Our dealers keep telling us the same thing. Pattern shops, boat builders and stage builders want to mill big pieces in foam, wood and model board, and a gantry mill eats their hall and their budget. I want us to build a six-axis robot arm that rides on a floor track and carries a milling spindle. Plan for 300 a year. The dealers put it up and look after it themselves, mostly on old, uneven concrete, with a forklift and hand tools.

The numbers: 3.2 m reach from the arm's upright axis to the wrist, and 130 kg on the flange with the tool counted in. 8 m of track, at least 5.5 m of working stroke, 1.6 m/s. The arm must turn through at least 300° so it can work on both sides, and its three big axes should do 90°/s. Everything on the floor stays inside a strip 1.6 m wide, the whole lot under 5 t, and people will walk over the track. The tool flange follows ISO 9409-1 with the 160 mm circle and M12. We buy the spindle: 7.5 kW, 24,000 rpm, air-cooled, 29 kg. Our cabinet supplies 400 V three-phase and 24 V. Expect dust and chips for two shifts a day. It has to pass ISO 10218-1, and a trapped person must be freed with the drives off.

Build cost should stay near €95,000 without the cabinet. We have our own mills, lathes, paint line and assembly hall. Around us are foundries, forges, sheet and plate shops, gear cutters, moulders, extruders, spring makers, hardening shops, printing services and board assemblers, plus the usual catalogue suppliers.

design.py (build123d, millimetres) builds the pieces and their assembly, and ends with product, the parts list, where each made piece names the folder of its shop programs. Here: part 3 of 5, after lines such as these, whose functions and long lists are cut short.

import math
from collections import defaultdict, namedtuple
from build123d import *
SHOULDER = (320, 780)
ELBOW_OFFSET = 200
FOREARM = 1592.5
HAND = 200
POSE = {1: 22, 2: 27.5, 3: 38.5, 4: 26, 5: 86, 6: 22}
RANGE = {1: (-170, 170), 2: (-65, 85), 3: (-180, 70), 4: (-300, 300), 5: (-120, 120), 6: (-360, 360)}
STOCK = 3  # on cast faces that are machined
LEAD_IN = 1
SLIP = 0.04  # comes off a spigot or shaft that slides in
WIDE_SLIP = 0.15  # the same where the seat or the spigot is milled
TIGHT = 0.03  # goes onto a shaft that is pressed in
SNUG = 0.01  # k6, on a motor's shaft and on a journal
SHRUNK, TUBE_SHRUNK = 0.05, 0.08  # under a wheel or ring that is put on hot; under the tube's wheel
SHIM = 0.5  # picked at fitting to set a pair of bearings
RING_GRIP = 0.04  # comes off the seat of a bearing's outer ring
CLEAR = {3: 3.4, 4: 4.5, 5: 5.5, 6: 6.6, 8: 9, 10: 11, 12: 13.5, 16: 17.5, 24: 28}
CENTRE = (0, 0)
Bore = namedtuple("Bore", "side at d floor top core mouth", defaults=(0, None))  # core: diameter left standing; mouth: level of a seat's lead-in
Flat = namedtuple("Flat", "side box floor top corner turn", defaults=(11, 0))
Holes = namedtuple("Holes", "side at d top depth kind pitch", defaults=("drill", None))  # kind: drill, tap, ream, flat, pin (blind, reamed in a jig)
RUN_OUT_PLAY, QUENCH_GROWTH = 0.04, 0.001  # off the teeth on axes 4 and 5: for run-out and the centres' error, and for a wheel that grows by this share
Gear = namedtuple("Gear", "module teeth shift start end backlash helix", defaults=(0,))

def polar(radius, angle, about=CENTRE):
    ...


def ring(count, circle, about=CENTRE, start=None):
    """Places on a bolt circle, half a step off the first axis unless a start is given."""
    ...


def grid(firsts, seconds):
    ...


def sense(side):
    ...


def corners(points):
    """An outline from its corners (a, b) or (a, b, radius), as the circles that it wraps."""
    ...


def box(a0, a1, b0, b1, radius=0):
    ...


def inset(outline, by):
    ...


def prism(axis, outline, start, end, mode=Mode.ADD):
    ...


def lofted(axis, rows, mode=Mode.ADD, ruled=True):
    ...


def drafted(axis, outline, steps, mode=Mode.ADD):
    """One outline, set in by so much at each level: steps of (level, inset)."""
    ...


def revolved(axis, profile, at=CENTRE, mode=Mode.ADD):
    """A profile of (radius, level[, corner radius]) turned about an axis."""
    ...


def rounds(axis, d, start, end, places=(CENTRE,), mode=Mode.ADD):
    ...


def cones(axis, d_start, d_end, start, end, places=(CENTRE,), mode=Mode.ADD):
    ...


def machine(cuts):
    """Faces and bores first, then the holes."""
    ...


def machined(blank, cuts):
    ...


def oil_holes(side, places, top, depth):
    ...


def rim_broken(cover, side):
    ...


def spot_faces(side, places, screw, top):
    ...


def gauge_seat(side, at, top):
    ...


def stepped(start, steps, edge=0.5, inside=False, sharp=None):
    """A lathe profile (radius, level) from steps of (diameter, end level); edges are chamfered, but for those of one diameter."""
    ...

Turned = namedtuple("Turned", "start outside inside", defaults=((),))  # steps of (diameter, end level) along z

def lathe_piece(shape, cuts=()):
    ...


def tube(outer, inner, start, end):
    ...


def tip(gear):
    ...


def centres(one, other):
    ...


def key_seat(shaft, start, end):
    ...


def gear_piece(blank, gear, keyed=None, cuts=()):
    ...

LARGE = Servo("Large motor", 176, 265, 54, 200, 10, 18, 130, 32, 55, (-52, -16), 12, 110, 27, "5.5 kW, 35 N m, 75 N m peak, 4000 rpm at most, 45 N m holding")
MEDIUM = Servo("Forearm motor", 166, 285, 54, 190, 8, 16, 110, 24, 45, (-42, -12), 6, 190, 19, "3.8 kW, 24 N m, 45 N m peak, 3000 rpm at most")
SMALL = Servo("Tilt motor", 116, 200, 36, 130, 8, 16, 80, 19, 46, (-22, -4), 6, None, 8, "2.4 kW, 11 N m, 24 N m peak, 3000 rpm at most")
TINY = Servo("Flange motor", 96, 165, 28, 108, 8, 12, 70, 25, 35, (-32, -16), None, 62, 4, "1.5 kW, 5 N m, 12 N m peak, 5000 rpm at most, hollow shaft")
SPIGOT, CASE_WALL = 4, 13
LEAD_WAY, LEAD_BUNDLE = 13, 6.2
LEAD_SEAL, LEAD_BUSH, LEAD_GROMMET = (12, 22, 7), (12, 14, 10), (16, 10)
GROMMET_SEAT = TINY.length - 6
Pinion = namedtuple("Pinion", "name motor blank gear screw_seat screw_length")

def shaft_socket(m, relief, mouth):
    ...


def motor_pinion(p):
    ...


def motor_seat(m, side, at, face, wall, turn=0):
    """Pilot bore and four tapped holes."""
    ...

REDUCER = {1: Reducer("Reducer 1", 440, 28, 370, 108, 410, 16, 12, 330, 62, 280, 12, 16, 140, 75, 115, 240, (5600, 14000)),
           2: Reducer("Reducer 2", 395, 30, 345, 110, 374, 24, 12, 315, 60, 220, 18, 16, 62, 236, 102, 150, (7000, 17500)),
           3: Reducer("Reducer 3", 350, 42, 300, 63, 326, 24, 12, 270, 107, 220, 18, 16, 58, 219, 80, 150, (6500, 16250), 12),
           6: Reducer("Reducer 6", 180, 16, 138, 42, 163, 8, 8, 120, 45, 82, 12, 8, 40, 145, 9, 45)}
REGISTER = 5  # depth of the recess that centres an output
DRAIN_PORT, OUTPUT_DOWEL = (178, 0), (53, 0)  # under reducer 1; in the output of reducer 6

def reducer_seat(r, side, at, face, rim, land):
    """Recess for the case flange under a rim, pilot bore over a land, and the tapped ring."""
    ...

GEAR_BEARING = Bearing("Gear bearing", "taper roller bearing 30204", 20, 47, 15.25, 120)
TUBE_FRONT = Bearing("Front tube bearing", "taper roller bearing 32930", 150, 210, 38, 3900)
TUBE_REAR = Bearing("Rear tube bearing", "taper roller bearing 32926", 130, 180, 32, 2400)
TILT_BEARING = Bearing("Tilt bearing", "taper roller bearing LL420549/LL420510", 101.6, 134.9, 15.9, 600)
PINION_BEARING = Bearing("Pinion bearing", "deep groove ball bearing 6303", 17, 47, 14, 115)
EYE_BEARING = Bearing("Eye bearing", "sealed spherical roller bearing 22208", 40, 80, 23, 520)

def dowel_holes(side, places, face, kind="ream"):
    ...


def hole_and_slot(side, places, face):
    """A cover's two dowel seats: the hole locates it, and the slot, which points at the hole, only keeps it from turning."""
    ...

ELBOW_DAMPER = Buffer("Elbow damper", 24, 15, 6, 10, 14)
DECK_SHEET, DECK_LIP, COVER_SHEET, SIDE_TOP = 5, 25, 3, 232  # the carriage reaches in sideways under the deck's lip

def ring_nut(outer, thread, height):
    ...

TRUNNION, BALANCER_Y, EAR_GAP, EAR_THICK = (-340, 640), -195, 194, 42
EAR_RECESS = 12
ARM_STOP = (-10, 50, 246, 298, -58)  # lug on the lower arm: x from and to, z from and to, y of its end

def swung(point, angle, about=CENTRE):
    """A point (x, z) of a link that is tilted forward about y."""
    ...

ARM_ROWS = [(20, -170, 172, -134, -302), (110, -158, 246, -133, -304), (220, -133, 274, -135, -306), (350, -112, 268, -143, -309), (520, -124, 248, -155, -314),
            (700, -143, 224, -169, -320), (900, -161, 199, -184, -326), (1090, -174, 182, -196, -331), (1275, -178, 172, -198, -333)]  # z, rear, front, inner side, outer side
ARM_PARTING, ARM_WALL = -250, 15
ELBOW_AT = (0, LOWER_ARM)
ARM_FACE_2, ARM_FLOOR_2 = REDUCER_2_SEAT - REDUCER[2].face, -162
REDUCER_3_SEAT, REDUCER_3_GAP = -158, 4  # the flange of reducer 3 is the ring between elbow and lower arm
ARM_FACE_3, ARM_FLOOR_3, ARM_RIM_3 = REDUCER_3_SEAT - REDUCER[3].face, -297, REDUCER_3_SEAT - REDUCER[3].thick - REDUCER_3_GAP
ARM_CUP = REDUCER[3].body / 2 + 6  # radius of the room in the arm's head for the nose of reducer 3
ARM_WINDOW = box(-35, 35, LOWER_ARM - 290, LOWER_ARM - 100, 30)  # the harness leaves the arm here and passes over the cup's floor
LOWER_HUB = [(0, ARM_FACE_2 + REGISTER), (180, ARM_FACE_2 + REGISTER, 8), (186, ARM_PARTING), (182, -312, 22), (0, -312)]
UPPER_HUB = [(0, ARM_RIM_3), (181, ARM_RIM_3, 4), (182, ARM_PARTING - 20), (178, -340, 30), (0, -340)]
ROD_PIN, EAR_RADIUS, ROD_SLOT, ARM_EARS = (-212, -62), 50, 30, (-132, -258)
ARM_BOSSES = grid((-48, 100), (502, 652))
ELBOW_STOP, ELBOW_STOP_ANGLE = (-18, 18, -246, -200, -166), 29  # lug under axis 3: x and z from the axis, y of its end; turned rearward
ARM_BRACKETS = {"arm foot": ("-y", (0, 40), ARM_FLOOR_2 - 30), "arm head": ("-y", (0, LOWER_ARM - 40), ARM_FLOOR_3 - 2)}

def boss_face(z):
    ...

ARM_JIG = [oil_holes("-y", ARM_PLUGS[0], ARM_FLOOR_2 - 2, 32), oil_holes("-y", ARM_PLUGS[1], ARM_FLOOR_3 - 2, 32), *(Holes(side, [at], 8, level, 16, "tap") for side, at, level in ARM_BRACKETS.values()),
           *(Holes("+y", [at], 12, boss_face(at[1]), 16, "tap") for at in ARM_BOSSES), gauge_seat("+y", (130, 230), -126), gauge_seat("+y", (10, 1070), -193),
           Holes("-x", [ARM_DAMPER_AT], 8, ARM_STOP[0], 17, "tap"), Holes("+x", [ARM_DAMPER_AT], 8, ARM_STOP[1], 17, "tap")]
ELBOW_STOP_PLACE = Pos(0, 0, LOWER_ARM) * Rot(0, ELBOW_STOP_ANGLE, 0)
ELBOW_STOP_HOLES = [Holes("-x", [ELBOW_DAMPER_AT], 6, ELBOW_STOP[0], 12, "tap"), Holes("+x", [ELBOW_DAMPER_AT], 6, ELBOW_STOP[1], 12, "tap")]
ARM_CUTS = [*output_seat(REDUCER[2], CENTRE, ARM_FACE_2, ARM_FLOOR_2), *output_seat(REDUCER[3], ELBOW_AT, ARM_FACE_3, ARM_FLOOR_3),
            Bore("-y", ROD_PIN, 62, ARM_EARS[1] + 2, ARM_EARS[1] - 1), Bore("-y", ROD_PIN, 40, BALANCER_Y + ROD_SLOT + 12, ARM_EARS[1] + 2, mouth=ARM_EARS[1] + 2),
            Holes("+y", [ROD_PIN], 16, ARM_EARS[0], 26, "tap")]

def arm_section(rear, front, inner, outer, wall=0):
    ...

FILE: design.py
def lower_arm_casting():
    x0, x1, z0, z1, end = ARM_STOP
    with BuildPart() as lug:
        prism("y", box(*ELBOW_STOP[:4], 3), -235, ELBOW_STOP[4])
    with BuildPart() as hollow:
        lofted("z", [(z, arm_section(*sizes, ARM_WALL)) for z, *sizes in [(100, -120, 200, -150, -304), *ARM_ROWS[2:-1], (1180, -150, 150, -226, -332)]], ruled=False)
        rounds("y", REDUCER[2].out_circle + 40, ARM_FACE_2, ARM_FLOOR_2 - 2, mode=Mode.SUBTRACT)
        rounds("y", 2 * (ARM_CUP + 2 * ARM_WALL), ARM_FACE_2, -350, [ELBOW_AT], Mode.SUBTRACT)
    with BuildPart() as arm:
        lofted("z", [(z, arm_section(*sizes)) for z, *sizes in ARM_ROWS], ruled=False)
        revolved("y", LOWER_HUB)
        revolved("y", UPPER_HUB, ELBOW_AT)
        prism("y", [(*ROD_PIN, EAR_RADIUS), (-120, -110, 10), (-150, 62, 10)], *ARM_EARS)
        prism("y", [(*ROD_PIN, 57), (-260, 150, 30), (-320, -60, 10), (-190, -230, 30)], BALANCER_Y - ROD_SLOT, BALANCER_Y + ROD_SLOT, Mode.SUBTRACT)
        prism("y", [(0, 0, -187), (-225, 150, 0), (-320, -60, 0), (-60, -260, 0)], BALANCER_Y - ROD_SLOT, BALANCER_Y + ROD_SLOT, Mode.SUBTRACT)
        prism("y", box(x0, x1, z0, z1, 4), -145, end)
        prism("x", corners([(-145, z1 - 2), (-100, z1 - 2), (-145, z1 + 70)]), 8, 30)
        prism("y", corners([(60, 170), (165, 90), (205, 200, 30), (150, 285, 60), (60, 320)]), -148, -126)  # calibration pad
        with Locations(ELBOW_STOP_PLACE):
            add(lug.part)
        prism("y", corners([(112, 1140), (-40, 1110), (-40, 1040), (55, 1046), (112, 1090)]), -204, -193)  # calibration pad
        for x, z in ARM_BOSSES:
            cones("y", 36, 28, boss_face(z) - 28, boss_face(z), [(x, z)])
        prism("y", box(0, 64, 348, 374, 4), -150, -135)
        add(hollow.part, mode=Mode.SUBTRACT)
        revolved("y", [(0, ARM_FLOOR_2 - 2), (142, ARM_FLOOR_2 - 2, 10), (148, -320), (0, -320)], mode=Mode.SUBTRACT)
        revolved("y", [(0, ARM_FLOOR_3 - 2), (140, ARM_FLOOR_3 - 2, 10), (144, -350), (0, -350)], ELBOW_AT, Mode.SUBTRACT)
        prism("y", ARM_WINDOW, ARM_FLOOR_3 - 2, -350, Mode.SUBTRACT)
        rounds("y", REDUCER[3].flange + 2 * REDUCER_3_GAP, REDUCER_3_SEAT, ARM_RIM_3, [ELBOW_AT], Mode.SUBTRACT)
        revolved("y", [(0, ARM_RIM_3), (ARM_CUP + 1, ARM_RIM_3), (ARM_CUP, ARM_FACE_3 + REGISTER, 4), (72, ARM_FACE_3 + REGISTER), (70, ARM_FACE_3 - 6), (0, ARM_FACE_3 - 6)], ELBOW_AT, Mode.SUBTRACT)
        rounds("y", EYE_BEARING.bore - 2 * STOCK, ARM_EARS[1], BALANCER_Y + ROD_SLOT + 13, [ROD_PIN], Mode.SUBTRACT)
        cones("y", 144, 140, ARM_FACE_2 + REGISTER, ARM_FACE_2 - 6, mode=Mode.SUBTRACT)
        side, at, level = ARM_BRACKETS["arm foot"]
        cones("y", 36, 30, ARM_FLOOR_2, level, [at])
    return arm.part


def make_lower_arm():
    with BuildPart() as arm:
        add(lower_arm_casting())
        machine(ARM_JIG + ARM_CUTS)
        with Locations(ELBOW_STOP_PLACE):
            machine(ELBOW_STOP_HOLES)
    return arm.part


# ---------------------------------------------------------------- balancer: trunnions on y, the rod along +x
PIN_AT = swung(ROD_PIN, POSE[2], SHOULDER)
ROD_OUT = math.dist(PIN_AT, TRUNNION)
BALANCER_TILT = math.degrees(math.atan2(PIN_AT[1] - TRUNNION[1], PIN_AT[0] - TRUNNION[0]))
SHELL_REAR, SPRING_WALL, SHELL_NOSE, SHELL_BOSS = -150, 320, 360, EAR_GAP - 2
Spring = namedtuple("Spring", "name wire outer coils free")
# Together the springs pull 16 kN with the arm upright and 32 kN with it fully forward. They are hot coiled, with ground ends, shot peened and preset
SPRINGS = [Spring("Outer spring", 24, 300, 5.75, 715), Spring("Middle spring", 20, 238, 7.25, 705), Spring("Inner spring", 17, 184, 9.5, 655)]
SPRING_STEP, SEAT_PLAY = 6, 2  # each spring sits a step ahead of the one round it, centred by a spigot of the piston and a recess of the shell
SPRING_SEATS = [(s.outer / 2 + SEAT_PLAY + mouth, SPRING_WALL + (k - mouth) * SPRING_STEP, 2 - mouth) for k, s in enumerate(SPRINGS) for mouth in (1, 0)]
SHELL = [(160, SHELL_REAR - STOCK), (191, SHELL_REAR - STOCK), (191, -118, 4), (172, -112, 4), (172, 330, 22), (134, 331, 3), (132, 346, 5), (56, 347, 4), (54, SHELL_NOSE + STOCK), (27, SHELL_NOSE + STOCK),
         (27, 280), (48, 280, 4), (50, SPRING_SEATS[-1][1], 4), *SPRING_SEATS[::-1], (158, SPRING_SEATS[0][1], 3)]
ROD_BUSH, ROD_WIPER = (50, 60, 70), (50, 60, 7)  # the bush's F7 bore closes to H7 as it is pressed in
BUSH_SEAT = SHELL_NOSE - ROD_WIPER[2] - ROD_BUSH[2]
LID_SCREWS, ACCESS_SCREWS = ring(8, 362), ring(4, 132)
LID = [(56, SHELL_REAR - 12), (100, SHELL_REAR - 12), (108, SHELL_REAR - 2), (158, SHELL_REAR - 2), (160, SHELL_REAR + STOCK), (194, SHELL_REAR + STOCK), (193, SHELL_REAR - 18, 3), (112, SHELL_REAR - 18), (106, SHELL_REAR - 26), (57, SHELL_REAR - 26)]
SHELL_CUTS = [Bore("-x", CENTRE, 400, SHELL_REAR, SHELL_REAR - STOCK - 1, 270), Holes("-x", LID_SCREWS, 10, SHELL_REAR, 42, "tap"),
              Bore("+x", CENTRE, 116, SHELL_NOSE, SHELL_NOSE + STOCK + 1), Bore("+x", CENTRE, ROD_BUSH[1], BUSH_SEAT, SHELL_NOSE, mouth=SHELL_NOSE), Holes("+z", [(58, 0)], 10, 184, 14, "tap"),
              *(cut for side, out in (("+y", 1), ("-y", -1)) for cut in (Bore(side, CENTRE, 96, out * SHELL_BOSS, out * (SHELL_BOSS + STOCK + 1)), Bore(side, CENTRE, 40, out * (SHELL_BOSS - 10), out * SHELL_BOSS, mouth=out * SHELL_BOSS),
                                                                       Holes(side, [CENTRE], 16, out * (SHELL_BOSS - 10), 28, "tap")))]
LID_CUTS = [Bore("+x", CENTRE, 404, SHELL_REAR, SHELL_REAR + STOCK + 1, 274), Holes("-x", LID_SCREWS, CLEAR[10], SHELL_REAR - 18, 20), Holes("-x", LID_SCREWS, 18, SHELL_REAR - 18, 10, "flat"),
            Holes("-x", ACCESS_SCREWS, 6, SHELL_REAR - 26, 17, "tap")]
ACCESS_COVER, ACCESS_COVER_CUTS = [(76, 0), (76, 3), (57, 3), (42, 22)], [Holes("-z", ACCESS_SCREWS, CLEAR[6], 0, 4)]
PISTON_BEHIND, EYE_SHANK, EYE_HALF = 591, 90, 22.5  # from the eye's centre
PISTON_RIM, PISTON_HUB = 10, len(SPRINGS) * SPRING_STEP  # behind and ahead of the outer spring's seat
ROD = Turned(-PISTON_BEHIND - PISTON_RIM - 12, [(76, -PISTON_BEHIND - PISTON_RIM), (50 + 2 * TIGHT, PISTON_HUB - PISTON_BEHIND), (50 - 0.06, -EYE_SHANK), (27, 4 - EYE_SHANK), (30, 28 - EYE_SHANK)])
PISTON = Turned(-PISTON_RIM, [(296, 0), *((s.outer - 2 * (s.wire + SEAT_PLAY), k * SPRING_STEP) for k, s in enumerate(SPRINGS, 1))], [(50, PISTON_HUB)])
TRUNNION_SHAFT = Turned(-10, [(40 - 0.02, EAR_THICK - EAR_RECESS + 2.3), (62, EAR_THICK + 2)], [(CLEAR[16], 28), (26, EAR_THICK + 2)])
PIN_LENGTH = BALANCER_Y + ROD_SLOT + 11 - ARM_EARS[1] - 2
FRONT_PIN = Turned(-PIN_LENGTH, [(40 - 0.02, 0), (58, 8)], [(CLEAR[16], -50), (26, 8)])
EYE_FLOAT = 0.8  # to each side, between the ears' cast faces: the trunnions place the balancer
SPACER_LENGTH = ROD_SLOT - EYE_BEARING.width / 2 - EYE_FLOAT
EYE_SPACER = Turned(0, [(50, SPACER_LENGTH)], [(40.2, SPACER_LENGTH)])
EYE_OUTLINE = [(0, 0, 52), (-66, 46, -22), (-EYE_SHANK, 24, 0), (-EYE_SHANK, -24, 0), (-66, -46, -22)]
EYE_CUTS = [Bore("+z", CENTRE, 72, -EYE_HALF - 1, EYE_HALF), Bore("+z", CENTRE, EYE_BEARING.outer - RING_GRIP, -EYE_BEARING.width / 2, EYE_HALF, mouth=EYE_HALF), Holes("-x", [CENTRE], 30, -EYE_SHANK, 32, "tap", 2)]
SPRING_START = ROD_OUT - PISTON_BEHIND
SPRING_LENGTH = SPRING_WALL - SPRING_START


def balancer_shell_casting():
    with BuildPart() as shell:
        revolved("x", SHELL)
        for out in (1, -1):
            cones("y", 96, 88, out * 163, out * (SHELL_BOSS + STOCK))
        drafted("z", box(30, 86, -16, 16, 4), [(165, 0), (184, 1)])  # lifting pad
    return shell.part


def make_balancer_shell():
    return machined(balancer_shell_casting(), SHELL_CUTS)


def balancer_lid_casting():
    with BuildPart() as lid:
        revolved("x", LID)
    return lid.part


def make_balancer_lid():
    return machined(balancer_lid_casting(), LID_CUTS)


def make_access_cover():
    with BuildPart() as cover:
        revolved("z", [(0, 0), *ACCESS_COVER, (0, ACCESS_COVER[-1][1])])
        machine(ACCESS_COVER_CUTS)
    return cover.part


def make_balancer_rod():
    return lathe_piece(ROD)


def make_piston():
    return lathe_piece(PISTON)


def make_rod_bush():
    bore, outer, length = ROD_BUSH
    return lathe_piece(Turned(0, [(outer + TIGHT, length)], [(bore, length)]))


def make_trunnion_shaft():
    return lathe_piece(TRUNNION_SHAFT)


def make_front_pin():
    return lathe_piece(FRONT_PIN)


def make_eye_spacer():
    return lathe_piece(EYE_SPACER)


def eye_blank():
    with BuildPart() as eye:
        prism("z", EYE_OUTLINE, -EYE_HALF, EYE_HALF)
    return eye.part


def make_rod_eye():
    return machined(eye_blank(), EYE_CUTS)


def coil(s):
    return tube(s.outer, s.outer - 2 * s.wire, 0, SPRING_LENGTH)


def make_outer_spring():
    return coil(SPRINGS[0])


def make_middle_spring():
    return coil(SPRINGS[1])


def make_inner_spring():
    return coil(SPRINGS[2])

# ---------------------------------------------------------------- gear trains of axes 4 and 5
# A gear shaft has z = 0 at the back of its first bearing; its wheel sits on a keyed seat.
def wrist_gear(module, teeth, shift, start, end):
    return Gear(module, teeth, shift, start, end, round(RUN_OUT_PLAY + QUENCH_GROWTH * module * teeth * math.tan(math.radians(20)), 2))


JOURNAL, WHEEL_SEAT, SECOND_SEAT, WHEEL_HUB, WHEEL_KEY = 14, 25, 32, 19, 15
PINION_4_GEAR, WHEEL_4_GEAR = wrist_gear(1.5, 14, 0.3, -99, -80), wrist_gear(1.5, 92, -0.3, 3, 18)
SHAFT_4_GEAR, TUBE_GEAR = wrist_gear(2.5, 14, 0.3, 4, 40), wrist_gear(2.5, 110, -0.3, 6, 38)
PINION_5_GEAR, FIRST_WHEEL_GEAR = wrist_gear(2, 18, 0.3, -46, -24), wrist_gear(2, 82, -0.3, 2, WHEEL_HUB)
FIRST_SHAFT_GEAR, SECOND_WHEEL_GEAR = wrist_gear(2.5, 15, 0.3, 40, 60), wrist_gear(2.5, 74, -0.3, 0, 17)
SECOND_SHAFT_GEAR, TILT_GEAR = wrist_gear(3, 15, 0.3, 2, 40), wrist_gear(3, 70, -0.3, 27, 63)
SPAN_4, SPAN_5 = 59, 61  # between the bearings
JOURNAL_D, SEAT_D, SECOND_SEAT_D = GEAR_BEARING.bore + SNUG, WHEEL_SEAT + SHRUNK, SECOND_SEAT + SHRUNK
PINION_4 = Pinion("Pinion 4", MEDIUM, Turned(-116, [(PINION_BEARING.bore - SLIP / 2, PINION_4_GEAR.start), (tip(PINION_4_GEAR), PINION_4_GEAR.end), (18, -55), (40, -10)],  # its nose runs in a bearing in the gear plate
                                             shaft_socket(MEDIUM, 16, -10)), PINION_4_GEAR, -104, 70)
PINION_5 = Pinion("Pinion 5", SMALL, Turned(-55, [(30, PINION_5_GEAR.start), (tip(PINION_5_GEAR), PINION_5_GEAR.end), (31, -5)], shaft_socket(SMALL, 13, -5)), PINION_5_GEAR, -55, 20)
SHAFT_4 = Turned(-JOURNAL, [(JOURNAL_D, 0), (27, SHAFT_4_GEAR.start), (tip(SHAFT_4_GEAR), SHAFT_4_GEAR.end), (SEAT_D, SPAN_4), (JOURNAL_D, SPAN_4 + JOURNAL)])
FIRST_SHAFT = Turned(-JOURNAL, [(JOURNAL_D, 0), (SEAT_D, WHEEL_HUB), (30, FIRST_SHAFT_GEAR.start), (tip(FIRST_SHAFT_GEAR), FIRST_SHAFT_GEAR.end), (27, SPAN_5), (JOURNAL_D, SPAN_5 + JOURNAL)])
SECOND_SHAFT = Turned(-JOURNAL, [(JOURNAL_D, 0), (27, SECOND_SHAFT_GEAR.start), (tip(SECOND_SHAFT_GEAR), SECOND_SHAFT_GEAR.end), (38, SPAN_5 - WHEEL_HUB), (SECOND_SEAT_D, SPAN_5), (JOURNAL_D, SPAN_5 + JOURNAL)])
WHEEL_ON = {"Gear shaft 4": (WHEEL_SEAT, SPAN_4 - WHEEL_HUB), "First tilt shaft": (WHEEL_SEAT, 0), "Second tilt shaft": (SECOND_SEAT, SPAN_5 - WHEEL_HUB)}  # seat and level
SHAFT_KEY_SEAT = {name: [key_seat(d, level + 2, level + 2 + WHEEL_KEY)] for name, (d, level) in WHEEL_ON.items()}
WHEEL_4 = Turned(0, [(40, WHEEL_4_GEAR.start), (tip(WHEEL_4_GEAR), WHEEL_4_GEAR.end), (34, WHEEL_HUB)], [(WHEEL_SEAT, WHEEL_HUB)])
FIRST_WHEEL = Turned(0, [(34, FIRST_WHEEL_GEAR.start), (tip(FIRST_WHEEL_GEAR), WHEEL_HUB)], [(WHEEL_SEAT, WHEEL_HUB)])
SECOND_WHEEL = Turned(0, [(tip(SECOND_WHEEL_GEAR), SECOND_WHEEL_GEAR.end), (44, WHEEL_HUB)], [(SECOND_SEAT, WHEEL_HUB)])
TUBE_WHEEL_SEAT, TUBE_WHEEL_HUB = 110, 146
TUBE_WHEEL = Turned(0, [(TUBE_WHEEL_HUB, TUBE_GEAR.start), (tip(TUBE_GEAR), TUBE_GEAR.end)], [(TUBE_WHEEL_SEAT, TUBE_GEAR.end)])
PULLER_HOLES = [Holes("+z", ring(2, 180), 12, TUBE_GEAR.end, 20, "tap")]
TILT_HALF, CHEEK_INNER, CHEEK_FLOOR, TILT_CUP, TILT_SEAL = 92, 95, 113, 102, (95, 120, 8)
HUB_LENGTH = TILT_CUP + TILT_BEARING.width - TILT_HALF
TILT_HUB = [(TILT_SEAL[0], TILT_CUP - TILT_HALF), (TILT_BEARING.bore + TIGHT, HUB_LENGTH)]
TILT_WHEEL_SCREWS, TRUNNION_SCREWS = ring(12, 78), ring(6, 84)
TILT_WHEEL_GRIP, TRUNNION_GRIP, TRUNNION_END = 37, 15, 30
TILT_WHEEL = Turned(-SPIGOT, [(44 - SLIP, 0), *TILT_HUB, (112, TILT_GEAR.start), (tip(TILT_GEAR), TILT_GEAR.end)])
TILT_WHEEL_CUTS = [Holes("+z", TILT_WHEEL_SCREWS, CLEAR[10], TILT_GEAR.end, TILT_GEAR.end + 1), Holes("+z", TILT_WHEEL_SCREWS, 18, TILT_GEAR.end, TILT_GEAR.end - TILT_WHEEL_GRIP, "flat")]
TILT_TRUNNION = Turned(-SPIGOT, [(70 - SLIP, 0), *TILT_HUB, (112, TRUNNION_END)], [(60, TRUNNION_END)])
# The harness crosses axis 5 as a loose coil round a drum on the trunnion. It is tied to the drum and lies still from there on
DRUM_D, DRUM_WALL, DRUM_HEIGHT, DRUM_FLANGE, DRUM_BUNDLE, DRUM_SCREWS = 76, 3, 38, 3, 13, ring(3, 96)
TILT_TRUNNION_CUTS = [Holes("+z", TRUNNION_SCREWS, CLEAR[6], TRUNNION_END, TRUNNION_END + 1), Holes("+z", TRUNNION_SCREWS, 11, TRUNNION_END, TRUNNION_END - TRUNNION_GRIP, "flat"),
                      Holes("+z", DRUM_SCREWS, 4, TRUNNION_END, 9, "tap")]


def make_pinion_4():
    return motor_pinion(PINION_4)


def make_gear_shaft_4():
    return gear_piece(SHAFT_4, SHAFT_4_GEAR, cuts=SHAFT_KEY_SEAT["Gear shaft 4"])


def make_wheel_4():
    return gear_piece(WHEEL_4, WHEEL_4_GEAR, keyed=WHEEL_SEAT)


def make_tube_wheel():
    return gear_piece(TUBE_WHEEL, TUBE_GEAR, keyed=TUBE_WHEEL_SEAT, cuts=PULLER_HOLES)


def make_tube_shim():
    return tube(TUBE_WHEEL_HUB, TUBE_REAR.bore + 0.2, 0, SHIM)  # sets the tube's bearings; the wheel goes home on the tube's shoulder


def make_pinion_5():
    return motor_pinion(PINION_5)


def make_first_tilt_shaft():
    return gear_piece(FIRST_SHAFT, FIRST_SHAFT_GEAR, cuts=SHAFT_KEY_SEAT["First tilt shaft"])


def make_first_tilt_wheel():
    return gear_piece(FIRST_WHEEL, FIRST_WHEEL_GEAR, keyed=WHEEL_SEAT)


def make_second_tilt_shaft():
    return gear_piece(SECOND_SHAFT, SECOND_SHAFT_GEAR, cuts=SHAFT_KEY_SEAT["Second tilt shaft"])


def make_second_tilt_wheel():
    return gear_piece(SECOND_WHEEL, SECOND_WHEEL_GEAR, keyed=SECOND_SEAT)


def make_tilt_wheel():
    return gear_piece(TILT_WHEEL, TILT_GEAR, cuts=TILT_WHEEL_CUTS)


def make_tilt_trunnion():
    return lathe_piece(TILT_TRUNNION, TILT_TRUNNION_CUTS)


def make_cable_drum():
    outer, inner, bore, rim, lane = DRUM_D / 2, DRUM_D / 2 - DRUM_WALL, TILT_TRUNNION.inside[0][0] / 2, TILT_TRUNNION.outside[-1][0] / 2, DRUM_FLANGE + DRUM_BUNDLE
    with BuildPart() as drum:
        revolved("z", [(bore - 0.5, 0), (rim, 0), (rim, DRUM_FLANGE, 2), (outer, DRUM_FLANGE), (outer, DRUM_HEIGHT, 1), (inner, DRUM_HEIGHT, 1), (inner, DRUM_FLANGE), (bore - 0.5, DRUM_FLANGE, 2)])
        prism("x", box(-10, rim, DRUM_FLANGE, lane + 4), 7, rim, Mode.SUBTRACT)  # window for the harness
        for level in (DRUM_FLANGE, lane):  # slots for its tie
            prism("y", box(-4, 4, level, level + 4), 0, rim, Mode.SUBTRACT)
        for at in DRUM_SCREWS:
            revolved("z", [(0, 0), (CLEAR[4] / 2, 0), (CLEAR[4] / 2, DRUM_FLANGE - 2.25), (4.5, DRUM_FLANGE), (0, DRUM_FLANGE)], at, Mode.SUBTRACT)
    return drum.part


# ---------------------------------------------------------------- elbow: axis 3 on y, axis 4 along x above it
AXIS_4, MOTOR_4_AT = (0, ELBOW_OFFSET), (205, ELBOW_OFFSET)
SHAFT_4_REACH, MOTOR_4_REACH = centres(SHAFT_4_GEAR, TUBE_GEAR), centres(PINION_4_GEAR, WHEEL_4_GEAR)
SHAFT_4_AT = polar(SHAFT_4_REACH, math.degrees(math.acos((SHAFT_4_REACH ** 2 + MOTOR_4_AT[0] ** 2 - MOTOR_4_REACH ** 2) / (2 * SHAFT_4_REACH * MOTOR_4_AT[0]))), AXIS_4)
MOTOR_3_FACE, ELBOW_RIM, MOTOR_4_FACE, GEARBOX_FRONT = -65, REDUCER_3_SEAT - STOCK, -100, -112
GEAR_FLOOR, GEAR_RIM, PLATE_BACK, COVER_BACK, ELBOW_NOSE = -138, -203, -221, -287, 245
FRONT_BEARING_BACK = 190
GEARBOX = [(*AXIS_4, 163), (304, ELBOW_OFFSET - 70, 46), (304, ELBOW_OFFSET + 70, 46)]
CABLE_WAY, CABLE_WAY_D = (238, ELBOW_OFFSET + 100), 25
PLATE_SCREWS = [*(polar(153.5, a, AXIS_4) for a in (85, 130, 180, 230, 275)), *((y, ELBOW_OFFSET + k * z) for y, z in ((190, 125), (328, 97)) for k in (-1, 1))]
PLATE_DOWELS = [polar(153.5, 155, AXIS_4), (340.5, ELBOW_OFFSET - 30)]
REAR_COVER_SCREWS = [polar(128, 125, AXIS_4), polar(128, 235, AXIS_4), (296, ELBOW_OFFSET - 58), (296, ELBOW_OFFSET + 58)]
ELBOW_HUB = [(0, MOTOR_3_FACE - 4), (146, MOTOR_3_FACE - 4, 6), (172, -92, 8), (175, ELBOW_RIM), (0, ELBOW_RIM)]
BARREL = [(0, -125), (108, -125), (108, 120, 30), (119, 150, 20), (119, ELBOW_NOSE - 12), (116, ELBOW_NOSE - 12), (116, ELBOW_NOSE + STOCK), (0, ELBOW_NOSE + STOCK)]
BARREL_ROOM = [(0, -150), (87, -150), (87, -109), (82, -109), (82, -92), (92, -80), (92, 165), (96, 193), (102, 193), (102, 260), (0, 260)]
ELBOW_PLUGS_SIDE, ELBOW_PLUGS_REAR = [polar(118, a) for a in (-8, 262, 290)], [(y, ELBOW_OFFSET + z) for y, z in ((303, -30), (303, 30), (100, -84), (98, 88))]
ELBOW_BRACKETS = {"elbow": ("-y", (165, ELBOW_OFFSET), -122), "crown": ("+z", (90, 0), ELBOW_OFFSET + 118),
                  "cheek": ("-y", (222, ELBOW_OFFSET + 60), -114), "chin": ("-z", (222, 0), ELBOW_OFFSET - 131)}
ELBOW_BOSSES = [(-132, -106), (85, -114)]
FRONT_SEAL, REAR_SEAL = (180, 215, 15), (95, 120, 12)
ELBOW_JIG = [oil_holes("+y", ELBOW_PLUGS_SIDE, MOTOR_3_FACE - 1, 30), oil_holes("+x", ELBOW_PLUGS_REAR, GEARBOX_FRONT, 30), *(Holes(side, [at], 8, level, 15, "tap") for side, at, level in ELBOW_BRACKETS.values()),
             Holes("+y", ELBOW_BOSSES, 8, MOTOR_3_FACE - 1, 12, "tap"), Holes("+y", [(-186, 48)], 10, 208, 14, "tap"), gauge_seat("+y", (-125, -50), MOTOR_3_FACE - 2), gauge_seat("+z", (175, 0), ELBOW_OFFSET + 119)]
ELBOW_CUTS = [*reducer_seat(REDUCER[3], "-y", CENTRE, REDUCER_3_SEAT, ELBOW_RIM, REDUCER[3].depth + 2),
              Flat("+y", (-90, 90, -90, 90), MOTOR_3_FACE, MOTOR_3_FACE + STOCK + 1, 31.5), *motor_seat(LARGE, "+y", CENTRE, MOTOR_3_FACE, 12),
              Flat("-x", (-180, 370, ELBOW_OFFSET - 175, ELBOW_OFFSET + 175), GEAR_RIM, GEAR_RIM - STOCK - 1, 31.5), Bore("-x", AXIS_4, TUBE_REAR.outer - RING_GRIP, GEAR_FLOOR + TUBE_REAR.width, GEAR_FLOOR - 1, mouth=GEAR_FLOOR),
              Bore("-x", SHAFT_4_AT, GEAR_BEARING.outer - RING_GRIP, GEAR_FLOOR + GEAR_BEARING.width, GEAR_FLOOR - 1, mouth=GEAR_FLOOR), Holes("-x", PLATE_SCREWS, 6, GEAR_RIM, 14, "tap"), Holes("-x", [CABLE_WAY], CABLE_WAY_D, GEAR_RIM, 96),
              dowel_holes("-x", PLATE_DOWELS, GEAR_RIM),
              Bore("+x", AXIS_4, 250, ELBOW_NOSE, ELBOW_NOSE + STOCK + 1), Bore("+x", AXIS_4, FRONT_SEAL[1], ELBOW_NOSE - FRONT_SEAL[2], ELBOW_NOSE, mouth=ELBOW_NOSE),
              Bore("+x", AXIS_4, TUBE_FRONT.outer - RING_GRIP, FRONT_BEARING_BACK, ELBOW_NOSE - FRONT_SEAL[2], mouth=ELBOW_NOSE - FRONT_SEAL[2]),
              Flat("+x", (121, 290, ELBOW_OFFSET - 85, ELBOW_OFFSET + 85), MOTOR_4_FACE, MOTOR_4_FACE + STOCK + 1, 31.5), *motor_seat(MEDIUM, "+x", MOTOR_4_AT, MOTOR_4_FACE, SPIGOT)]


def elbow_casting():
    x0, x1, z0, z1, _ = ELBOW_STOP
    reach = x1 + ELBOW_DAMPER.height
    bay, bay_end = tip(WHEEL_4_GEAR) / 2 + 3, GEAR_FLOOR - SPAN_4 + WHEEL_HUB + 3  # room for wheel 4; it ends where the wall is still upright
    with BuildPart() as housing:
        revolved("y", ELBOW_HUB)
        revolved("x", BARREL, AXIS_4)
        drafted("y", [(0, 0, 140), (165, 190, 40), (-90, 215, 40)], [(MOTOR_3_FACE - 6, 4), (-90, 0), (-112, 6)])
        drafted("x", GEARBOX, [(GEARBOX_FRONT, 31), (-160, 1), (GEAR_RIM - STOCK, 0)])
        prism("y", box(-198, -174, 35, 66, 3), -112, 208)  # bar and lugs for the user's equipment
        rounds("y", 26, -140, -178, [(-188, ELBOW_OFFSET - 8), (-188, ELBOW_OFFSET + 50)])
        drafted("y", [(-70, 100, 8), (-158, -30, 8), (-128, -98, 8), (0, 0, 8)], [(-100, 0), (MOTOR_3_FACE - 2, 3)])
        for way, limit in ((1, RANGE[3][1] + 1), (-1, RANGE[3][0] - 1)):  # lugs that meet the dampers
            lug = lambda inner: corners([swung((way * x, z), ELBOW_STOP_ANGLE - limit) for x, z in ((reach, -inner), (reach, z0 + 6), (reach + 30, z0 + 10), (reach + 82, 38 - inner))])
            prism("y", lug(160), -125, ELBOW_RIM + 1)
            prism("y", lug(182), ELBOW_RIM + 1, -190)
        prism("y", box(-34, 12, -177, -160, 2), -126, -146)  # pad for the zero mark
        prism("y", box(-88, 88, -88, 88, 31.5), -80, MOTOR_3_FACE + STOCK)
        prism("x", box(123, 288, ELBOW_OFFSET - 83, ELBOW_OFFSET + 83, 31.5), -120, MOTOR_4_FACE + STOCK)
        rounds("y", 34, -80, MOTOR_3_FACE - 1, ELBOW_PLUGS_SIDE)
        rounds("y", 28, -100, MOTOR_3_FACE - 1, ELBOW_BOSSES)
        for side, at, level in ELBOW_BRACKETS.values():
            cones(side, 40, 32, level - sense(side) * 22, level, [at])
        revolved("x", BARREL_ROOM, AXIS_4, Mode.SUBTRACT)
        drafted("x", GEARBOX, [(GEAR_FLOOR, 27), (GEAR_FLOOR - 5, 20.5), (GEAR_RIM - STOCK, 19)], Mode.SUBTRACT)
        rounds("x", 44, GEAR_FLOOR + 1, GEAR_RIM - STOCK, [CABLE_WAY])
        revolved("y", [(0, -55), (LARGE.pilot / 2 - STOCK, -55), (LARGE.pilot / 2 - STOCK, -92), (REDUCER[3].body / 2 - STOCK, -92), (REDUCER[3].body / 2 - STOCK, ELBOW_RIM - 2), (0, ELBOW_RIM - 2)], mode=Mode.SUBTRACT)
        rounds("x", 70, GEAR_FLOOR - 1, MOTOR_4_FACE + STOCK, [MOTOR_4_AT], Mode.SUBTRACT)
        revolved("x", [(0, bay_end + 10), (bay - 10, bay_end + 10), (bay, bay_end), (bay, GEAR_RIM - STOCK), (0, GEAR_RIM - STOCK)], SHAFT_4_AT, Mode.SUBTRACT)
    return housing.part


def make_elbow_housing():
    return machined(elbow_casting(), ELBOW_JIG + ELBOW_CUTS)


PINION_SEAT = GEAR_RIM - 12.5
PLATE_BRACKET = ("-x", (173, ELBOW_OFFSET + 73), PLATE_BACK)
PLATE_CUTS = [Bore("+x", SHAFT_4_AT, GEAR_BEARING.outer - RING_GRIP, GEAR_FLOOR - SPAN_4 - GEAR_BEARING.width - SHIM, GEAR_RIM, mouth=GEAR_RIM), *hole_and_slot("+x", PLATE_DOWELS, GEAR_RIM),
              Bore("+x", MOTOR_4_AT, PINION_BEARING.outer - TIGHT, PINION_SEAT, GEAR_RIM, mouth=GEAR_RIM), Bore("+x", MOTOR_4_AT, 36, PINION_SEAT - 1.5, PINION_SEAT),
              Bore("-x", AXIS_4, REAR_SEAL[0] + 10, GEAR_RIM + 0.5, PLATE_BACK), Bore("-x", AXIS_4, REAR_SEAL[1], PLATE_BACK + REAR_SEAL[2], PLATE_BACK, mouth=PLATE_BACK),
              Holes("-x", PLATE_SCREWS, CLEAR[6], PLATE_BACK, 20), Holes("-x", PLATE_SCREWS, 11, PLATE_BACK, 8, "flat"), Holes("-x", [CABLE_WAY], CABLE_WAY_D, PLATE_BACK, 20),
              Holes("-x", REAR_COVER_SCREWS, 6, PLATE_BACK, 12, "tap"), Holes("-x", [PLATE_BRACKET[1]], 8, PLATE_BACK, 12, "tap")]
PLATE_FACES = [Flat(side, (-180, 370, ELBOW_OFFSET - 175, ELBOW_OFFSET + 175), level, level + sense(side) * (STOCK + 1), 31.5) for side, level in (("+x", GEAR_RIM), ("-x", PLATE_BACK))]


def gear_plate_casting():
    with BuildPart() as plate:
        drafted("x", GEARBOX, [(GEAR_RIM + STOCK, 0), (PLATE_BACK - STOCK, 0.6)])
        cones("x", REAR_SEAL[0] + 2, REAR_SEAL[0] + 4, GEAR_RIM + STOCK, PLATE_BACK - STOCK, [AXIS_4], Mode.SUBTRACT)
    return plate.part


def make_gear_plate():
    return machined(gear_plate_casting(), PLATE_FACES + PLATE_CUTS)


REAR_COVER_CUTS = [Flat("+x", (-180, 370, ELBOW_OFFSET - 175, ELBOW_OFFSET + 175), PLATE_BACK, PLATE_BACK + STOCK + 1, 31.5),
                   Holes("-x", REAR_COVER_SCREWS, 11, COVER_BACK, PLATE_BACK - COVER_BACK - 15, "flat"), Holes("+x", REAR_COVER_SCREWS, CLEAR[6], PLATE_BACK, 17),
                   Holes("-x", [polar(117, angle, AXIS_4) for angle in (55, 93, 273)], 8, COVER_BACK, 2, "flat")]  # spots where the user may drill for a hose guide


def rear_cover_casting():
    with BuildPart() as cover:
        drafted("x", GEARBOX, [(PLATE_BACK + STOCK, 0), (-250, 1), (-258, 4), (COVER_BACK + 3, 24), (COVER_BACK, 31)])
        cones("x", 28, 24, PLATE_BACK + STOCK, -275, [(-74, 66)])
        prism("x", box(124, 136, 46, 60, 2), PLATE_BACK + STOCK, -256)
        drafted("x", GEARBOX, [(PLATE_BACK + STOCK, 7), (-253, 8), (COVER_BACK + 6, 31)], Mode.SUBTRACT)
        cones("x", 200, 186, COVER_BACK + 5, COVER_BACK + 10, [AXIS_4])
        cones("x", 186, 172, COVER_BACK, COVER_BACK + 5, [AXIS_4], Mode.SUBTRACT)
        cones("x", 18, 22, PLATE_BACK + STOCK, COVER_BACK + 4, REAR_COVER_SCREWS)
    return cover.part


def make_rear_cover():
    return rim_broken(machined(rear_cover_casting(), REAR_COVER_CUTS), "+x")


# ---------------------------------------------------------------- forearm: along z here, from axis 3; the hatch looks along +x
TUBE_END, EXTENDER_END, WASHER_SHEET, FLANGE_D, FLANGE_THICK, FLANGE_PILOT = 660, 1088, 2, 224, 30, 160
FLANGE_SCREWS = [polar(100, diagonal + k * 15) for diagonal in (45, 135, 225, 315) for k in (-1, 0, 1)]
FLANGE_DOWEL, WHEEL_SHOULDER = [(100, 0)], GEAR_FLOOR - SHIM
NUT_THREAD, NUT_FACE, NUT_HEIGHT = 105, WHEEL_SHOULDER - TUBE_GEAR.end, 18
TUBE_SEATS = Turned(PLATE_BACK, [(REAR_SEAL[0], NUT_FACE - 22), (NUT_THREAD, NUT_FACE + 2), (NUT_THREAD - 3, NUT_FACE + 6), (TUBE_WHEEL_SEAT + TUBE_SHRUNK, WHEEL_SHOULDER), (TUBE_REAR.bore - SLIP, -100), (142, FRONT_BEARING_BACK - 5),
                                 (TUBE_FRONT.bore + SHRUNK, FRONT_BEARING_BACK + TUBE_FRONT.width), (FRONT_SEAL[0], 262)])
TUBE_OUTSIDE = [(88, 262), (88, 300, 30), (98, 330, 30), (99, 490, 6), (88, 515, 6), (87, TUBE_END - FLANGE_THICK - 1), (FLANGE_D / 2, TUBE_END - FLANGE_THICK - 1), (FLANGE_D / 2, TUBE_END + STOCK)]
TUBE_INSIDE = [(72, TUBE_END + STOCK), (72, 640), (68, 625), (68, 510), (79, 480), (79, 335), (67, 280), (56, 220), (56, -90), (35, -140), (35, PLATE_BACK - STOCK)]
HATCH, HATCH_SEAT = [(0, 345, 42), (0, 440, 42)], 116
HATCH_SCREWS = grid((-31, 31), (340, 445))
TUBE_KEY = (NUT_FACE + 8, WHEEL_SHOULDER - 2)
TUBE_CUTS = [Bore("+z", CENTRE, 236, TUBE_END, TUBE_END + STOCK + 1), Bore("+z", CENTRE, FLANGE_PILOT, TUBE_END - 6, TUBE_END, mouth=TUBE_END), Holes("+z", FLANGE_SCREWS, CLEAR[12], TUBE_END, FLANGE_THICK + 3),
             Flat("+x", (-56, 56, 280, 555), HATCH_SEAT, HATCH_SEAT + STOCK + 1, 31.5), Holes("+x", HATCH_SCREWS, 6, HATCH_SEAT, 12, "tap"), key_seat(TUBE_WHEEL_SEAT, *TUBE_KEY),
             dowel_holes("+z", FLANGE_DOWEL, TUBE_END, "pin"), gauge_seat("+y", (0, 275), 88)]


def tube_shaft_casting(stock=STOCK):
    seats = stepped(PLATE_BACK - stock, [(d + 2 * stock, end - (stock if end < 262 else 0)) for d, end in TUBE_SEATS.outside], LEAD_IN)
    with BuildPart() as shaft:
        revolved("z", [(0, PLATE_BACK - stock), *seats[:-2], (seats[-2][0], 262), *TUBE_OUTSIDE, (0, TUBE_END + STOCK)])
        drafted("x", HATCH, [(70, -3), (HATCH_SEAT + STOCK, 0)])
        drafted("x", HATCH, [(-70, -3), (-HATCH_SEAT, 0)])
        drafted("x", box(-12, 12, 534, 574, 4), [(80, 0), (93, 1)])  # pad for the zero mark
        prism("x", inset(HATCH, 14), -50, 16 - HATCH_SEAT, Mode.SUBTRACT)
        revolved("z", [(0, TUBE_END + STOCK), *TUBE_INSIDE, (0, PLATE_BACK - STOCK)], mode=Mode.SUBTRACT)
        prism("x", inset(HATCH, 21), 50, 130, Mode.SUBTRACT)
    return shaft.part


def make_tube_shaft():
    return machined(tube_shaft_casting(stock=0), TUBE_CUTS)


def make_hatch_cover():
    with BuildPart() as cover:
        prism("z", HATCH, 0, COVER_SHEET)
        rounds("z", CLEAR[6], 0, COVER_SHEET, HATCH_SCREWS, Mode.SUBTRACT)
    return cover.part


def make_locknut():
    return ring_nut(140, NUT_THREAD, NUT_HEIGHT)  # KM 21


EXTENDER_RIB = 64
EXTENDER_GRIP = EXTENDER_END - FLANGE_THICK + WASHER_SHEET
EXTENDER = [(72, TUBE_END - 5 - STOCK), (83, TUBE_END - 5 - STOCK), (83, TUBE_END - STOCK), (FLANGE_D / 2, TUBE_END - STOCK), (FLANGE_D / 2, 705, 4), (87, 730, 20), (85, EXTENDER_GRIP, 3), (FLANGE_D / 2, EXTENDER_GRIP),
            (FLANGE_D / 2, EXTENDER_END + STOCK), (72, EXTENDER_END + STOCK), (72, 880, 3), (EXTENDER_RIB, 880), (EXTENDER_RIB, 868), (72, 868, 3)]


def spigot_cuts(side, face, length):
    """The rear flange of the extender and of the fork: a faced ring round a spigot, with twelve M12 and a dowel."""
    return [Bore(side, CENTRE, 176, face - length, face - length - STOCK - 1), Bore(side, CENTRE, 236, face, face - length, FLANGE_PILOT - WIDE_SLIP), Holes(side, FLANGE_SCREWS, 12, face, 24, "tap"),
            dowel_holes(side, FLANGE_DOWEL, face)]


EXTENDER_CUTS = [*spigot_cuts("-z", TUBE_END, 5), Bore("+z", CENTRE, 236, EXTENDER_END, EXTENDER_END + STOCK + 1), Bore("+z", CENTRE, FLANGE_PILOT, EXTENDER_END - 6, EXTENDER_END, mouth=EXTENDER_END),
                 Holes("+z", FLANGE_SCREWS, CLEAR[12], EXTENDER_END, FLANGE_THICK), dowel_holes("+z", FLANGE_DOWEL, EXTENDER_END), Holes("-y", [(0, TUBE_END + 18)], 8, -FLANGE_D / 2, 12, "tap")]


def extender_casting():
    with BuildPart() as extender:
        revolved("z", EXTENDER)
    return extender.part


def make_extender():
    return machined(extender_casting(), EXTENDER_CUTS)


def make_friction_washer():
    with BuildPart() as washer:
        rounds("z", FLANGE_D - 2, 0, WASHER_SHEET)
        rounds("z", FLANGE_PILOT + 1, 0, WASHER_SHEET, mode=Mode.SUBTRACT)
        rounds("z", CLEAR[12], 0, WASHER_SHEET, FLANGE_SCREWS, Mode.SUBTRACT)
        rounds("z", CLEAR[6], 0, WASHER_SHEET, FLANGE_DOWEL, Mode.SUBTRACT)
    return washer.part


# ---------------------------------------------------------------- wrist: its centre at the origin, axis 5 on y
FORK_REAR = EXTENDER_END + WASHER_SHEET - FOREARM
FORK = [(0, 0, 125), (-365, 0, 100)]
FORK_LEFT, FORK_RIGHT, CROTCH, GEAR_COVER_TOP, CABLE_COVER_TOP = 130, -140, -258, 205, -170
FORK_RAMP = [(-400, 116), (-208, 86)]
SECOND_SHAFT_AT = (-centres(SECOND_SHAFT_GEAR, TILT_GEAR), 0)
FIRST_SHAFT_AT = (SECOND_SHAFT_AT[0] - centres(FIRST_SHAFT_GEAR, SECOND_WHEEL_GEAR), 0)
MOTOR_5_AT, MOTOR_5_FACE = (FIRST_SHAFT_AT[0] - centres(PINION_5_GEAR, FIRST_WHEEL_GEAR), 0), 92
SHAFT_5_START = 116
FORK_SCREWS = [*(polar(118, a) for a in (-80, -28, 28, 80)), *(polar(93, a, FORK[1]) for a in (100, 150, 210, 260)), *grid([-180], (-105.5, 105.5))]
FORK_DOWELS = [polar(118, 0), polar(93, 180, FORK[1])]
FORK_BRACKET = ("-y", (-232, 0), -CHEEK_FLOOR)
FORK_JIG = [Holes("+y", ring(4, SMALL.circle, MOTOR_5_AT), 8, CHEEK_FLOOR, 26, "tap"), oil_holes("+x", grid([-20], (-35, 35)), CROTCH, 18),  # the plugs close the two holes by which the fork is held for machining
            Holes("-z", [(FORK_REAR + 18, 0)], 8, -FLANGE_D / 2 - 0.6, 12, "tap"), gauge_seat("+z", (0, 104), 125.8)]
WRIST_FACE = (-490, 150, -140, 140)
FORK_CUTS = [*(cut for side, out, rim in (("+y", 1, FORK_LEFT), ("-y", -1, FORK_RIGHT)) for cut in (
                 Flat(side, WRIST_FACE, rim, rim + out * (STOCK + 1), 31.5), Bore(side, CENTRE, TILT_BEARING.outer - RING_GRIP, out * (TILT_CUP - SHIM), out * (CHEEK_FLOOR + 1), mouth=out * CHEEK_FLOOR),
                 Bore(side, CENTRE, TILT_SEAL[1], out * (CHEEK_INNER - 1), out * (TILT_CUP - SHIM), mouth=out * (TILT_CUP - SHIM)), Holes(side, FORK_SCREWS, 6, rim, 14, "tap"))),
             *(Bore("+y", at, GEAR_BEARING.outer - RING_GRIP, SHAFT_5_START - GEAR_BEARING.width, CHEEK_FLOOR + 1, mouth=CHEEK_FLOOR) for at in (FIRST_SHAFT_AT, SECOND_SHAFT_AT)),
             Bore("-y", MOTOR_5_AT, 116, MOTOR_5_FACE, MOTOR_5_FACE - STOCK - 1), Bore("+y", MOTOR_5_AT, SMALL.pilot, MOTOR_5_FACE - STOCK - 1, CHEEK_FLOOR + 1, mouth=CHEEK_FLOOR),
             Holes("-y", [FORK_BRACKET[1]], 8, FORK_BRACKET[2], 15, "tap"), dowel_holes("+y", FORK_DOWELS, FORK_LEFT), *spigot_cuts("-x", FORK_REAR, 7)]

def fork_casting():
    with BuildPart() as fork:
        drafted("y", FORK, [(FORK_RIGHT - STOCK, 0), (0, -3), (FORK_LEFT + STOCK, 0)])
        revolved("x", [(0, FORK_REAR - 7 - STOCK), (83, FORK_REAR - 7 - STOCK), (83, FORK_REAR - STOCK), (FLANGE_D / 2, FORK_REAR - STOCK), (FLANGE_D / 2 + 2, -410, 100), (FLANGE_D / 2 + 1, -240), (0, -240)])
        prism("z", corners([(140, -CHEEK_INNER), (140, CHEEK_INNER), (CROTCH, CHEEK_INNER, 70), (CROTCH, -CHEEK_INNER, 50)]), -140, 140, Mode.SUBTRACT)
        for up in (1, -1):  # the web tapers toward the crotch between two facets
            lofted("x", [(x, corners([(-45, up * z), (45, up * z), (115, up * (z + 42)), (-115, up * (z + 42))])) for x, z in FORK_RAMP], Mode.SUBTRACT)
        for out, rim in ((1, FORK_LEFT), (-1, FORK_RIGHT)):  # gear room and cable way
            drafted("y", FORK, [(out * CHEEK_FLOOR, 15), (rim + out * STOCK, 14)], Mode.SUBTRACT)
        prism("y", corners([(-272, -78, 14), (-272, 78, 14), (-436, 70, 40), (-436, -70, 40)]), -CHEEK_FLOOR - 1, MOTOR_5_FACE + 1, Mode.SUBTRACT)  # motor room
        rounds("y", 112, MOTOR_5_FACE - STOCK, MOTOR_5_FACE + 2, [MOTOR_5_AT])
        rounds("y", SMALL.pilot - 2 * STOCK, 80, 120, [MOTOR_5_AT], Mode.SUBTRACT)
        rounds("x", 144, FORK_REAR - 20, -400, mode=Mode.SUBTRACT)
        rounds("y", TILT_SEAL[1] - 2 * STOCK, -120, 120, mode=Mode.SUBTRACT)
    return fork.part


def make_wrist_fork():
    return machined(fork_casting(), FORK_CUTS + FORK_JIG)


COVER_BOSS = SHAFT_5_START + SPAN_5 + 3
COVER_GRIP, SCREW_BOSS = 15, 23  # a boss inside the gear cover keeps each counterbore 6 from the oil room
WHEEL_RELIEF = Bore("-y", CENTRE, 217, TILT_HALF + TILT_GEAR.end + 2, FORK_LEFT, 177)  # milled through the four front bosses, which keep a wall of 4
GEAR_COVER_PLUGS = oil_holes("+y", [(-217, -37), (-286, -13)], GEAR_COVER_TOP + 1, 16)  # fill and drain the oil bath of axis 5, with the cover turned up or down


def wrist_cover_cuts(side, inner, rim, top):
    return [Flat(inner, WRIST_FACE, rim, rim + sense(inner) * (STOCK + 1), 31.5), Holes(inner, FORK_SCREWS, CLEAR[6], rim, COVER_GRIP + 2), Holes(side, FORK_SCREWS, 11, top, abs(top - rim) - COVER_GRIP, "flat")]


GEAR_COVER_CUTS = [*wrist_cover_cuts("+y", "-y", FORK_LEFT, 180), *(Bore("-y", at, GEAR_BEARING.outer - RING_GRIP, SHAFT_5_START + SPAN_5 + GEAR_BEARING.width + SHIM, COVER_BOSS - 1, mouth=COVER_BOSS) for at in (FIRST_SHAFT_AT, SECOND_SHAFT_AT)),
                   WHEEL_RELIEF, *hole_and_slot("-y", FORK_DOWELS, FORK_LEFT), GEAR_COVER_PLUGS]
CABLE_COVER_CUTS = wrist_cover_cuts("-y", "+y", FORK_RIGHT, CABLE_COVER_TOP)


def gear_cover_casting():
    with BuildPart() as room:
        drafted("y", FORK, [(FORK_LEFT - STOCK, 13), (158, 14), (176.5, 19.5), (186, 38), (195, 63)])
        cones("y", SCREW_BOSS, SCREW_BOSS + 2, FORK_LEFT - STOCK - 1, 180, FORK_SCREWS, Mode.SUBTRACT)
    with BuildPart() as cover:
        drafted("y", FORK, [(FORK_LEFT - STOCK, -1), (156, 0)])
        lofted("y", [(y, inset(FORK, by)) for y, by in ((156, 3), (174, 11), (190, 30), (GEAR_COVER_TOP - 3, 60))], ruled=False)
        cones("y", 120, 112, GEAR_COVER_TOP - 4, GEAR_COVER_TOP + 1)
        cones("y", 72, 64, GEAR_COVER_TOP - 4, GEAR_COVER_TOP + 1, [SECOND_SHAFT_AT])
        cones("y", 24, 20, GEAR_COVER_TOP - 4, GEAR_COVER_TOP + 1, GEAR_COVER_PLUGS.at)
        add(room.part, mode=Mode.SUBTRACT)
        cones("y", 62, 66, COVER_BOSS, 197, [FIRST_SHAFT_AT, SECOND_SHAFT_AT])
        cones("y", 38, 34, COVER_BOSS, 195, [FIRST_SHAFT_AT, SECOND_SHAFT_AT], Mode.SUBTRACT)
    return cover.part


def make_gear_cover():
    return rim_broken(machined(gear_cover_casting(), GEAR_COVER_CUTS), "-y")


def cable_cover_casting():
    with BuildPart() as room:
        drafted("y", FORK, [(FORK_RIGHT + STOCK, 6), (-152, 6.5), (-161, 15), (CABLE_COVER_TOP + 6, 28)])
        cones("y", 17, 19, FORK_RIGHT + STOCK + 1, CABLE_COVER_TOP, FORK_SCREWS, Mode.SUBTRACT)
    with BuildPart() as cover:
        drafted("y", FORK, [(FORK_RIGHT + STOCK, -1), (-158, 0)])
        drafted("y", FORK, [(-158, 3), (-166, 10), (CABLE_COVER_TOP, 26)])
        add(room.part, mode=Mode.SUBTRACT)
    return cover.part


def make_cable_cover():
    return machined(cable_cover_casting(), CABLE_COVER_CUTS)


TILT_REAR, MOTOR_6_FACE, BULKHEAD, REDUCER_6_SEAT, CAP_END = -70, 62, 77, 125, -140
TILT_PLUGS = [oil_holes(side, [(BULKHEAD + 5, 0)], sense(side) * 90, 26) for side in ("+z", "-z")]  # fill and drain reducer 6
TILT_JIG = [Holes("+x", ring(4, TINY.circle), 8, BULKHEAD, 18, "tap"), *TILT_PLUGS, gauge_seat("+z", (112, 0), 92)]
CAP_SCREWS, CAP_FLANGE = ring(4, 157), 10
TILT_CUTS = [Bore("+x", CENTRE, 196, REDUCER_6_SEAT, REDUCER_6_SEAT + STOCK + 1), *reducer_seat(REDUCER[6], "+x", CENTRE, REDUCER_6_SEAT, REDUCER_6_SEAT, 43)[1:],
             Bore("+x", CENTRE, TINY.pilot, MOTOR_6_FACE - STOCK - 1, BULKHEAD + 1, mouth=BULKHEAD),
             Bore("-x", CENTRE, 190, TILT_REAR, TILT_REAR - STOCK - 1), Bore("-x", CENTRE, 96, MOTOR_6_FACE, MOTOR_6_FACE - STOCK - 1), Holes("-x", CAP_SCREWS, 6, TILT_REAR, 14, "tap"),
             *(cut for side, out, pilot, screws, d in (("+y", 1, 44, TILT_WHEEL_SCREWS, 10), ("-y", -1, 70, TRUNNION_SCREWS, 6)) for cut in (
                 Bore(side, CENTRE, 132, out * TILT_HALF, out * (TILT_HALF + STOCK + 1)), Bore(side, CENTRE, pilot, out * (TILT_HALF - REGISTER), out * TILT_HALF, mouth=out * TILT_HALF), Holes(side, screws, d, out * TILT_HALF, 16, "tap")))]


def tilt_housing_casting():
    with BuildPart() as housing:
        revolved("x", [(0, TILT_REAR - STOCK), (87, TILT_REAR - STOCK), (87, 88, 10), (92, 98, 4), (92, REDUCER_6_SEAT + STOCK), (0, REDUCER_6_SEAT + STOCK)])
        for out in (1, -1):
            cones("y", 126, 112, out * 40, out * (TILT_HALF + STOCK))
        for plug in TILT_PLUGS:
            cones("z", 24, 20, sense(plug.side) * 80, plug.top, plug.at)
        revolved("x", [(0, -80), (69, -80), (68, MOTOR_6_FACE + 1, 3), (46, MOTOR_6_FACE + 1), (46, MOTOR_6_FACE - STOCK), (TINY.pilot / 2 - STOCK, MOTOR_6_FACE - STOCK),
                       (TINY.pilot / 2 - STOCK, BULKHEAD), (REDUCER[6].body / 2 - STOCK, BULKHEAD), (REDUCER[6].body / 2 - STOCK, 130), (0, 130)], mode=Mode.SUBTRACT)
        rounds("y", 60, -100, -40, mode=Mode.SUBTRACT)
    return housing.part


def make_tilt_housing():
    return machined(tilt_housing_casting(), TILT_JIG + TILT_CUTS)


CAP_CUTS = [Bore("+x", CENTRE, 190, TILT_REAR, TILT_REAR + STOCK + 1), Holes("+x", CAP_SCREWS, CLEAR[6], TILT_REAR, 12), spot_faces("-x", CAP_SCREWS, 6, TILT_REAR - CAP_FLANGE)]


def motor_cap_casting():
    with BuildPart() as cap:
        revolved("x", [(0, CAP_END), (69, CAP_END, 24), (72, TILT_REAR - CAP_FLANGE), (86.5, TILT_REAR - CAP_FLANGE), (87, TILT_REAR + STOCK), (66, TILT_REAR + STOCK), (63, CAP_END + 6, 18), (0, CAP_END + 6)])
    return cap.part


def make_motor_cap():
    return machined(motor_cap_casting(), CAP_CUTS)


# Tool flange after ISO 9409-1-160-11-M12: its face on z = 0
FLANGE_BACK = REDUCER_6_SEAT + REDUCER[6].face - HAND
TOOL_CIRCLE, TOOL_PILOT, TOOL_DOWEL = ring(12, 160, start=0), 100, 12
TOOL_FLANGE = Turned(FLANGE_BACK - REGISTER, [(186, -24), (200, 0)], [(REDUCER[6].output, FLANGE_BACK), (11, -8), (TOOL_PILOT, 0)])
OUTPUT_6_SCREWS = ring(REDUCER[6].out_count, REDUCER[6].out_circle)
TOOL_FLANGE_CUTS = [Holes("+z", TOOL_CIRCLE[1:], 12, 0, 22, "tap"), Holes("+z", TOOL_CIRCLE[:1], TOOL_DOWEL, 0, 37, "ream"), Holes("+z", OUTPUT_6_SCREWS, CLEAR[8], -8, 24), Holes("+z", OUTPUT_6_SCREWS, 15, -8, 9, "flat"),
                    Holes("+z", [CENTRE], LEAD_BUSH[0], -8, 24, "ream"), dowel_holes("-z", [OUTPUT_DOWEL], FLANGE_BACK, "pin"), gauge_seat("+y", (0, -12), 100)]
LEAD_TUBE = Turned(MOTOR_6_FACE - GROMMET_SEAT + 2 - HAND, [(LEAD_BUSH[0] - SLIP, -8)], [(10, -8)])
TUBE_EDGE = 0.3


def make_lead_tube():
    with BuildPart() as piece:
        revolved("z", stepped(LEAD_TUBE.start, LEAD_TUBE.outside, TUBE_EDGE) + stepped(LEAD_TUBE.start, LEAD_TUBE.inside, TUBE_EDGE, inside=True)[::-1])
    return piece.part


def make_lead_bush():
    bore, outer, length = LEAD_BUSH
    return tube(outer, bore, 0, length)


def make_lead_grommet():
    d, length = LEAD_GROMMET
    return lathe_piece(Turned(0, [(d + 1.5, length)], [(LEAD_BUNDLE, length)]))


def make_tool_flange():
    return lathe_piece(TOOL_FLANGE, TOOL_FLANGE_CUTS)


# ---------------------------------------------------------------- spindle: z out of the flange, the cutter toward +x
BRACKET_PLATE, BRACKET_THICK, BRACKET_SPIGOT = (-112, 102, -70, 70), 32, 6
BRACKET_SCREWS = [TOOL_CIRCLE[k] for k in (1, 5, 7, 11)]
